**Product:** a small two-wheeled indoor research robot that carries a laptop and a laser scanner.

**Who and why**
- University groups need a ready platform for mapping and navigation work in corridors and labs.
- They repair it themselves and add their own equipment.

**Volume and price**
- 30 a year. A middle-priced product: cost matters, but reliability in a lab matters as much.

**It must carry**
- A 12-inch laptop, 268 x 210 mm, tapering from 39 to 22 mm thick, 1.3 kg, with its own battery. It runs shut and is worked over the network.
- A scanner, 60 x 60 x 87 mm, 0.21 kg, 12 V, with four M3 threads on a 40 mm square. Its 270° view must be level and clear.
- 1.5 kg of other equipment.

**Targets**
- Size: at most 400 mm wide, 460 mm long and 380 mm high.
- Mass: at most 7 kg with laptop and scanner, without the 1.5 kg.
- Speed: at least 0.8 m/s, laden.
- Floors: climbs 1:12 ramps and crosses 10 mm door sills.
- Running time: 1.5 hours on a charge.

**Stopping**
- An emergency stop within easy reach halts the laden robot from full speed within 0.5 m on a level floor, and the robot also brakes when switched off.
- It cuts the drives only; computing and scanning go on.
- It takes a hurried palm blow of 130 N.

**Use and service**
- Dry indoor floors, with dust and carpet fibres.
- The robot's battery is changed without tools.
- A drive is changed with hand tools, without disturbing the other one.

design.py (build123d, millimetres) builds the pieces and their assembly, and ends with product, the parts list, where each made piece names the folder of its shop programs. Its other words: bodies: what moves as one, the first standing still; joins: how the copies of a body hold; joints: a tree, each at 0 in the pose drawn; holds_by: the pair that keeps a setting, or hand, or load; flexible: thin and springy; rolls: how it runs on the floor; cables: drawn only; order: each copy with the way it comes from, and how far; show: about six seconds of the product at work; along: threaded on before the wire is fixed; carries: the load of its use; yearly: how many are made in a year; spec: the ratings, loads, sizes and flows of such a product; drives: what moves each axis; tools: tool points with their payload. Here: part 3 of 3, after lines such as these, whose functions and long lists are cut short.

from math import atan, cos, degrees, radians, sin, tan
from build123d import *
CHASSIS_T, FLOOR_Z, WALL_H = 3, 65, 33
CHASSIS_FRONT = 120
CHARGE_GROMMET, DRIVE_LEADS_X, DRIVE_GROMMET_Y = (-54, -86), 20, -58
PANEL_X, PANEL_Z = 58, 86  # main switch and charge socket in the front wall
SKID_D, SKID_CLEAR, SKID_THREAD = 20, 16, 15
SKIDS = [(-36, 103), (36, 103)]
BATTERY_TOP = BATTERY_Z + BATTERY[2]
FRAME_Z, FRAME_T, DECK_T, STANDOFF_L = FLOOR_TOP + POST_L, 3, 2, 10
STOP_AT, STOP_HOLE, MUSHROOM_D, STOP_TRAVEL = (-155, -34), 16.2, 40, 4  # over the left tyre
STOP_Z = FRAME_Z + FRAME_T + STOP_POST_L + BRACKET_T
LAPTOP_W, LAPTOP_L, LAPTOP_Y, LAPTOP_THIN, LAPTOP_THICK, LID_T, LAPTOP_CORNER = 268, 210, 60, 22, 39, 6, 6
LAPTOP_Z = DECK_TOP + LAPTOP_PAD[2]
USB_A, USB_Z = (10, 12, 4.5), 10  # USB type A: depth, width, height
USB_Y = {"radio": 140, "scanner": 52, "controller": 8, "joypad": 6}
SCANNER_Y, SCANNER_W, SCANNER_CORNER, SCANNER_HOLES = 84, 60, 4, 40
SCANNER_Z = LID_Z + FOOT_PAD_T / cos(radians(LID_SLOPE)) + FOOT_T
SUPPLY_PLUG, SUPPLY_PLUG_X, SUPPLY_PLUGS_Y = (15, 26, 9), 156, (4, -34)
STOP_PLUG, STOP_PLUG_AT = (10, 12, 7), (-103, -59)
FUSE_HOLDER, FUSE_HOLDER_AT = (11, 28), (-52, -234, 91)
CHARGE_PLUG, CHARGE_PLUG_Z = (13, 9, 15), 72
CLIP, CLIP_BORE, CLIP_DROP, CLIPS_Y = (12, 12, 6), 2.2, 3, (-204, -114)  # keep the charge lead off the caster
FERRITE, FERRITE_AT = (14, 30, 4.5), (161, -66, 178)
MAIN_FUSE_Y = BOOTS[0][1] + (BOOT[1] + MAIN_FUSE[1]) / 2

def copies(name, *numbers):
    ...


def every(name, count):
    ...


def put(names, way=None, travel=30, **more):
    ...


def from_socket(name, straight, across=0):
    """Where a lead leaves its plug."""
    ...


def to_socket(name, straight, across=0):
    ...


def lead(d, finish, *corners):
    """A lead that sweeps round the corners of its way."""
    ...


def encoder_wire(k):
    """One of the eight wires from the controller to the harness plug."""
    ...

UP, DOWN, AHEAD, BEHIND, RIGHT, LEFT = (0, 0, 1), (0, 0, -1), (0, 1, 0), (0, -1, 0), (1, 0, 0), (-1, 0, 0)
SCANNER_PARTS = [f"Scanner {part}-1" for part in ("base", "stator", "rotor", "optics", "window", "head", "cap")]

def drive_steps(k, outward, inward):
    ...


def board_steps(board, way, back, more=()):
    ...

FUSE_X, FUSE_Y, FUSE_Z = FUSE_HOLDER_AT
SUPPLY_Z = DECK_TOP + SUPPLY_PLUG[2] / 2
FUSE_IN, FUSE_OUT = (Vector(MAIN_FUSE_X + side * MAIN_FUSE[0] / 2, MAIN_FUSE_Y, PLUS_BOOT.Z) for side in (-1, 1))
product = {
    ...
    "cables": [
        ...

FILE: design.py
        *[encoder_wire(k) for k in range(8)],
        *[lead(1.4, "white plastic", (STOP_AT[0] + side * 4, STOP_AT[1], STOP_Z - 22), (STOP_AT[0] + side * 4, STOP_AT[1], 190), (STOP_AT[0] + side * 4, STOP_AT[1], 167 + side * 2), (-134, -82, 167 + side * 2), (STOP_PLUG_AT[0] - side * 2, -76, FRAME_Z - 5),
               (STOP_PLUG_AT[0] - side * 2, STOP_PLUG_AT[1] - STOP_PLUG[1] / 2, FRAME_Z - 4)) for side in (-1, 1)],
        lead(4, "black rubber", (*STOP_PLUG_AT, FRAME_Z - STOP_PLUG[2]), (-126, -60, 180), (-130, -66, 140), (-104, -72, 113), (-60, -72, 96), (-40, -30, 84), (-36, 2, 110), *to_socket("stop", 21)),
        lead(4, "black rubber", (LAPTOP_W / 2 + 6.5, USB_Y["controller"] - 14, LAPTOP_Z + USB_Z), (141, -46, 222), (150, -78, 212), (150, -72, 186), (128, -48, 166), (118, -10, 160), (30, 50, 169), *to_socket("usb", 36)),
        lead(3.5, "black rubber", (-16, SCANNER_Y - 34, SCANNER_Z + 5), (-12, 38, 253), (50, 10, 247.5), (92, 24, 248.5), (118, 48, 253), (LAPTOP_W / 2 + 8, USB_Y["scanner"], 252), (LAPTOP_W / 2 + 8, USB_Y["scanner"], LAPTOP_Z + USB_Z + 9)),
        lead(4, "black rubber", (SCANNER_W / 2 + 4, SCANNER_Y - 23, SCANNER_Z + 5), (60, 58, 252), (120, 66, 250), (152, 62, 246), (SUPPLY_PLUG_X, 38, SUPPLY_Z), (SUPPLY_PLUG_X, SUPPLY_PLUGS_Y[0] + SUPPLY_PLUG[1] / 2, SUPPLY_Z)),
        lead(5, "black rubber", *[(SUPPLY_PLUG_X, y + way * SUPPLY_PLUG[1] / 2, SUPPLY_Z) for y, way in zip(SUPPLY_PLUGS_Y, (-1, 1))]),
        lead(4, "black rubber", (SUPPLY_PLUG_X, SUPPLY_PLUGS_Y[1] - SUPPLY_PLUG[1] / 2, SUPPLY_Z), (*FERRITE_AT[:2], SUPPLY_Z + 4), (*FERRITE_AT[:2], FERRITE_AT[2] + 20), (*FERRITE_AT[:2], FERRITE_AT[2] - 22), (158, -60, 116), (134, -40, 128), (124, -8, 141), *to_socket("scanner", 28)),
        lead(2, "#b8602c plastic", FUSE_OUT + Vector(0, -3, 0), (-38, MAIN_FUSE_Y - 3, FUSE_OUT.Z), (-40, -126, BATTERY_TOP + 6), (FUSE_X, -140, BATTERY_TOP + 1.5), (FUSE_X, -160, BATTERY_TOP + 1.5), (FUSE_X, -206, BATTERY_TOP + 1.5),
             (FUSE_X, FUSE_Y, BATTERY_TOP + 11), (FUSE_X, FUSE_Y, FUSE_Z + FUSE_HOLDER[1])),
        lead(2, "#b8602c plastic", FUSE_HOLDER_AT, (FUSE_X, FUSE_Y, CHARGE_PLUG_Z + CHARGE_PLUG[2])),
        lead(2, "#b8602c plastic", (FUSE_X, FUSE_Y, CHARGE_PLUG_Z), (FUSE_X, FUSE_Y, 58), (-24, -242, 54), (-24, -222, 54),
             (CHARGE_GROMMET[0], -228, 59), *[(CHARGE_GROMMET[0], y + step, FLOOR_Z - CLIP_DROP) for y in CLIPS_Y for step in (-9, 9)],
             (*CHARGE_GROMMET, 52), (*CHARGE_GROMMET, 80), (-50, -40, 78), (-66, 30, 82), (-PANEL_X - 1.5, 90, PANEL_Z), (-PANEL_X - 1.5, CHASSIS_FRONT - 13, PANEL_Z)),
        lead(2, "black plastic", *from_socket("charge", 14), (-PANEL_X + 4, 84, 102), (-PANEL_X + 1.5, 94, PANEL_Z), (-PANEL_X + 1.5, CHASSIS_FRONT - 13, PANEL_Z)),
    ],
    "order": [
        put("Chassis-1"), put(every("Caster nut", 4), UP), put(every("Floor nut", 6) + every("Floor standoff", 4), DOWN), put(every("Grommet", 3), UP),
        put(every("Skid", 2), DOWN), put(every("Skid screw", 2), UP), put(every("Drive plug", 2), UP),
        put(["Main switch-1", "Charge socket-1"], AHEAD), put("Socket nut-1", BEHIND, 15),
        *drive_steps(1, RIGHT, LEFT), put("@wheel 1", RIGHT, 50), put(copies("Rim screw", 1, 2, 3, 4), RIGHT),
        *drive_steps(2, LEFT, RIGHT), put("@wheel 2", LEFT, 50), put(copies("Rim screw", 5, 6, 7, 8), LEFT),
        put("Caster spacer-1", DOWN), put(["Caster plate-1", "Caster fork-1", "Caster wheel-1"], DOWN), put(every("Caster screw", 4), DOWN, 70),
        put("Battery tray-1", UP, 40), put(every("Tray screw", 4), UP, 40), put(every("Battery pad", 2) + every("Side pad", 6), UP, 40),
        board_steps("power", UP, DOWN), put("@power board", UP, 40), put(every("Power board screw", 4), UP),
        {"group": "carrier", "steps": [put("Board carrier-1"), put(every("Board standoff", 8), AHEAD), put(every("Carrier nut", 2), DOWN, 10)]},
        put("@carrier", UP, 40), put(every("Carrier screw", 2), UP, 20), put(every("Post", 4), UP, 140), put(every("Post screw", 4), DOWN, 50),
        board_steps("controller", BEHIND, AHEAD),
        board_steps("driver", BEHIND, AHEAD, [put(every("H-bridge", 2), AHEAD, 20), put("Converter-1", BEHIND, 20), put("Gap pad-1", BEHIND, 20), put("Heat sink-1", BEHIND, 20),
                                              put(every("Sink screw", 2), BEHIND, 20), put(every("Sink nut", 2), AHEAD, 20)]),
        put("@controller board", BEHIND, 60), put("@driver board", BEHIND, 60), put(every("Board screw", 8), BEHIND),
        put("Harness plug-1", UP), put(every("Cable clip", 2), DOWN), put(["Left guard-1", "Right guard-1"], BEHIND, 80),
        {"group": "battery", "steps": [put("Ballast-1"), put("Battery-1", UP)]}, put("@battery", UP, 60), put("Battery strap-1", in_place="threaded"),  # the open strap is laid through the slots before the battery goes in
        put(["Strap tail-1", "Pull tab-1"], BEHIND), put("Loop tape-1", RIGHT, 60), put("Hook tape-1", RIGHT, 60),  # sewn to the strap on the bench beforehand
        put(every("Terminal boot", 2) + ["Battery plug-1"], UP), put("Main fuse-1", AHEAD, 20), put(["Charge fuse-1", "Charge plug-1"], BEHIND),
        {"group": "stop", "steps": [put("Switch bracket-1"), put(every("Stop post", 2), DOWN), put(copies("Bracket screw", 1, 2), UP),
                                    put(["Stop switch-1", "Stop button-1"], UP), put("Stop nut-1", DOWN)]},
        {"group": "deck frame", "steps": [put("Deck frame-1"), put(every("Deck standoff", 8), DOWN), put("Stop plug-1", DOWN)]},
        put("@deck frame", UP), put(every("Frame screw", 4) + every("Flange screw", 2), UP),
        put("Deck-1", UP), put(every("Deck screw", 8), UP), put("@stop", UP, 40), put(copies("Bracket screw", 3, 4), DOWN), put(every("Laptop pad", 4) + every("Supply plug", 2), UP), put("Ferrite-1", RIGHT),  # the ferrite's halves clip round its lead
        put(["Laptop base-1", "Laptop lid-1"], UP), put(["Radio adapter-1", "Scanner plug-1", "Controller plug-1"], RIGHT), put("Joypad receiver-1", LEFT),
        {"group": "scanner", "steps": [put("Scanner foot-1"), put(SCANNER_PARTS, UP), put(every("Long foot screw", 2) + every("Short foot screw", 2), DOWN), put("Foot pad-1", DOWN)]},
        put("@scanner", UP), put("Load strap-1", in_place="threaded"),
    ],
    "show": [
        {"move": {"scanner mirror": 360}, "seconds": 0.5},
        {"move": {"roll": 500, "scanner mirror": 1800}, "seconds": 2},
        {"move": {"roll": 440, "caster swivel": 180, "scanner mirror": 2340}, "seconds": 0.8},
        {"move": {"roll": -60, "scanner mirror": 3780}, "seconds": 2},
        {"move": {"roll": 0, "caster swivel": 360, "scanner mirror": 4320}, "seconds": 0.8},
        {"move": {"stop": STOP_TRAVEL}, "seconds": 0.4},
    ],
    "spec": {"grams": 6800, "volts": 12, "watts": 30, "run_hours": 1.5, "size": [350, None, 339],
             "loads": [{"on": "Stop switch-1", "newtons": 130, "way": [0, 0, -1]},  # a palm on the stop button
                       {"on": "Skid-1", "newtons": 200, "way": [0, -0.5, 0.87], "at": [*SKIDS[0], SKID_CLEAR]}]},  # the laden robot lands on one skid
}
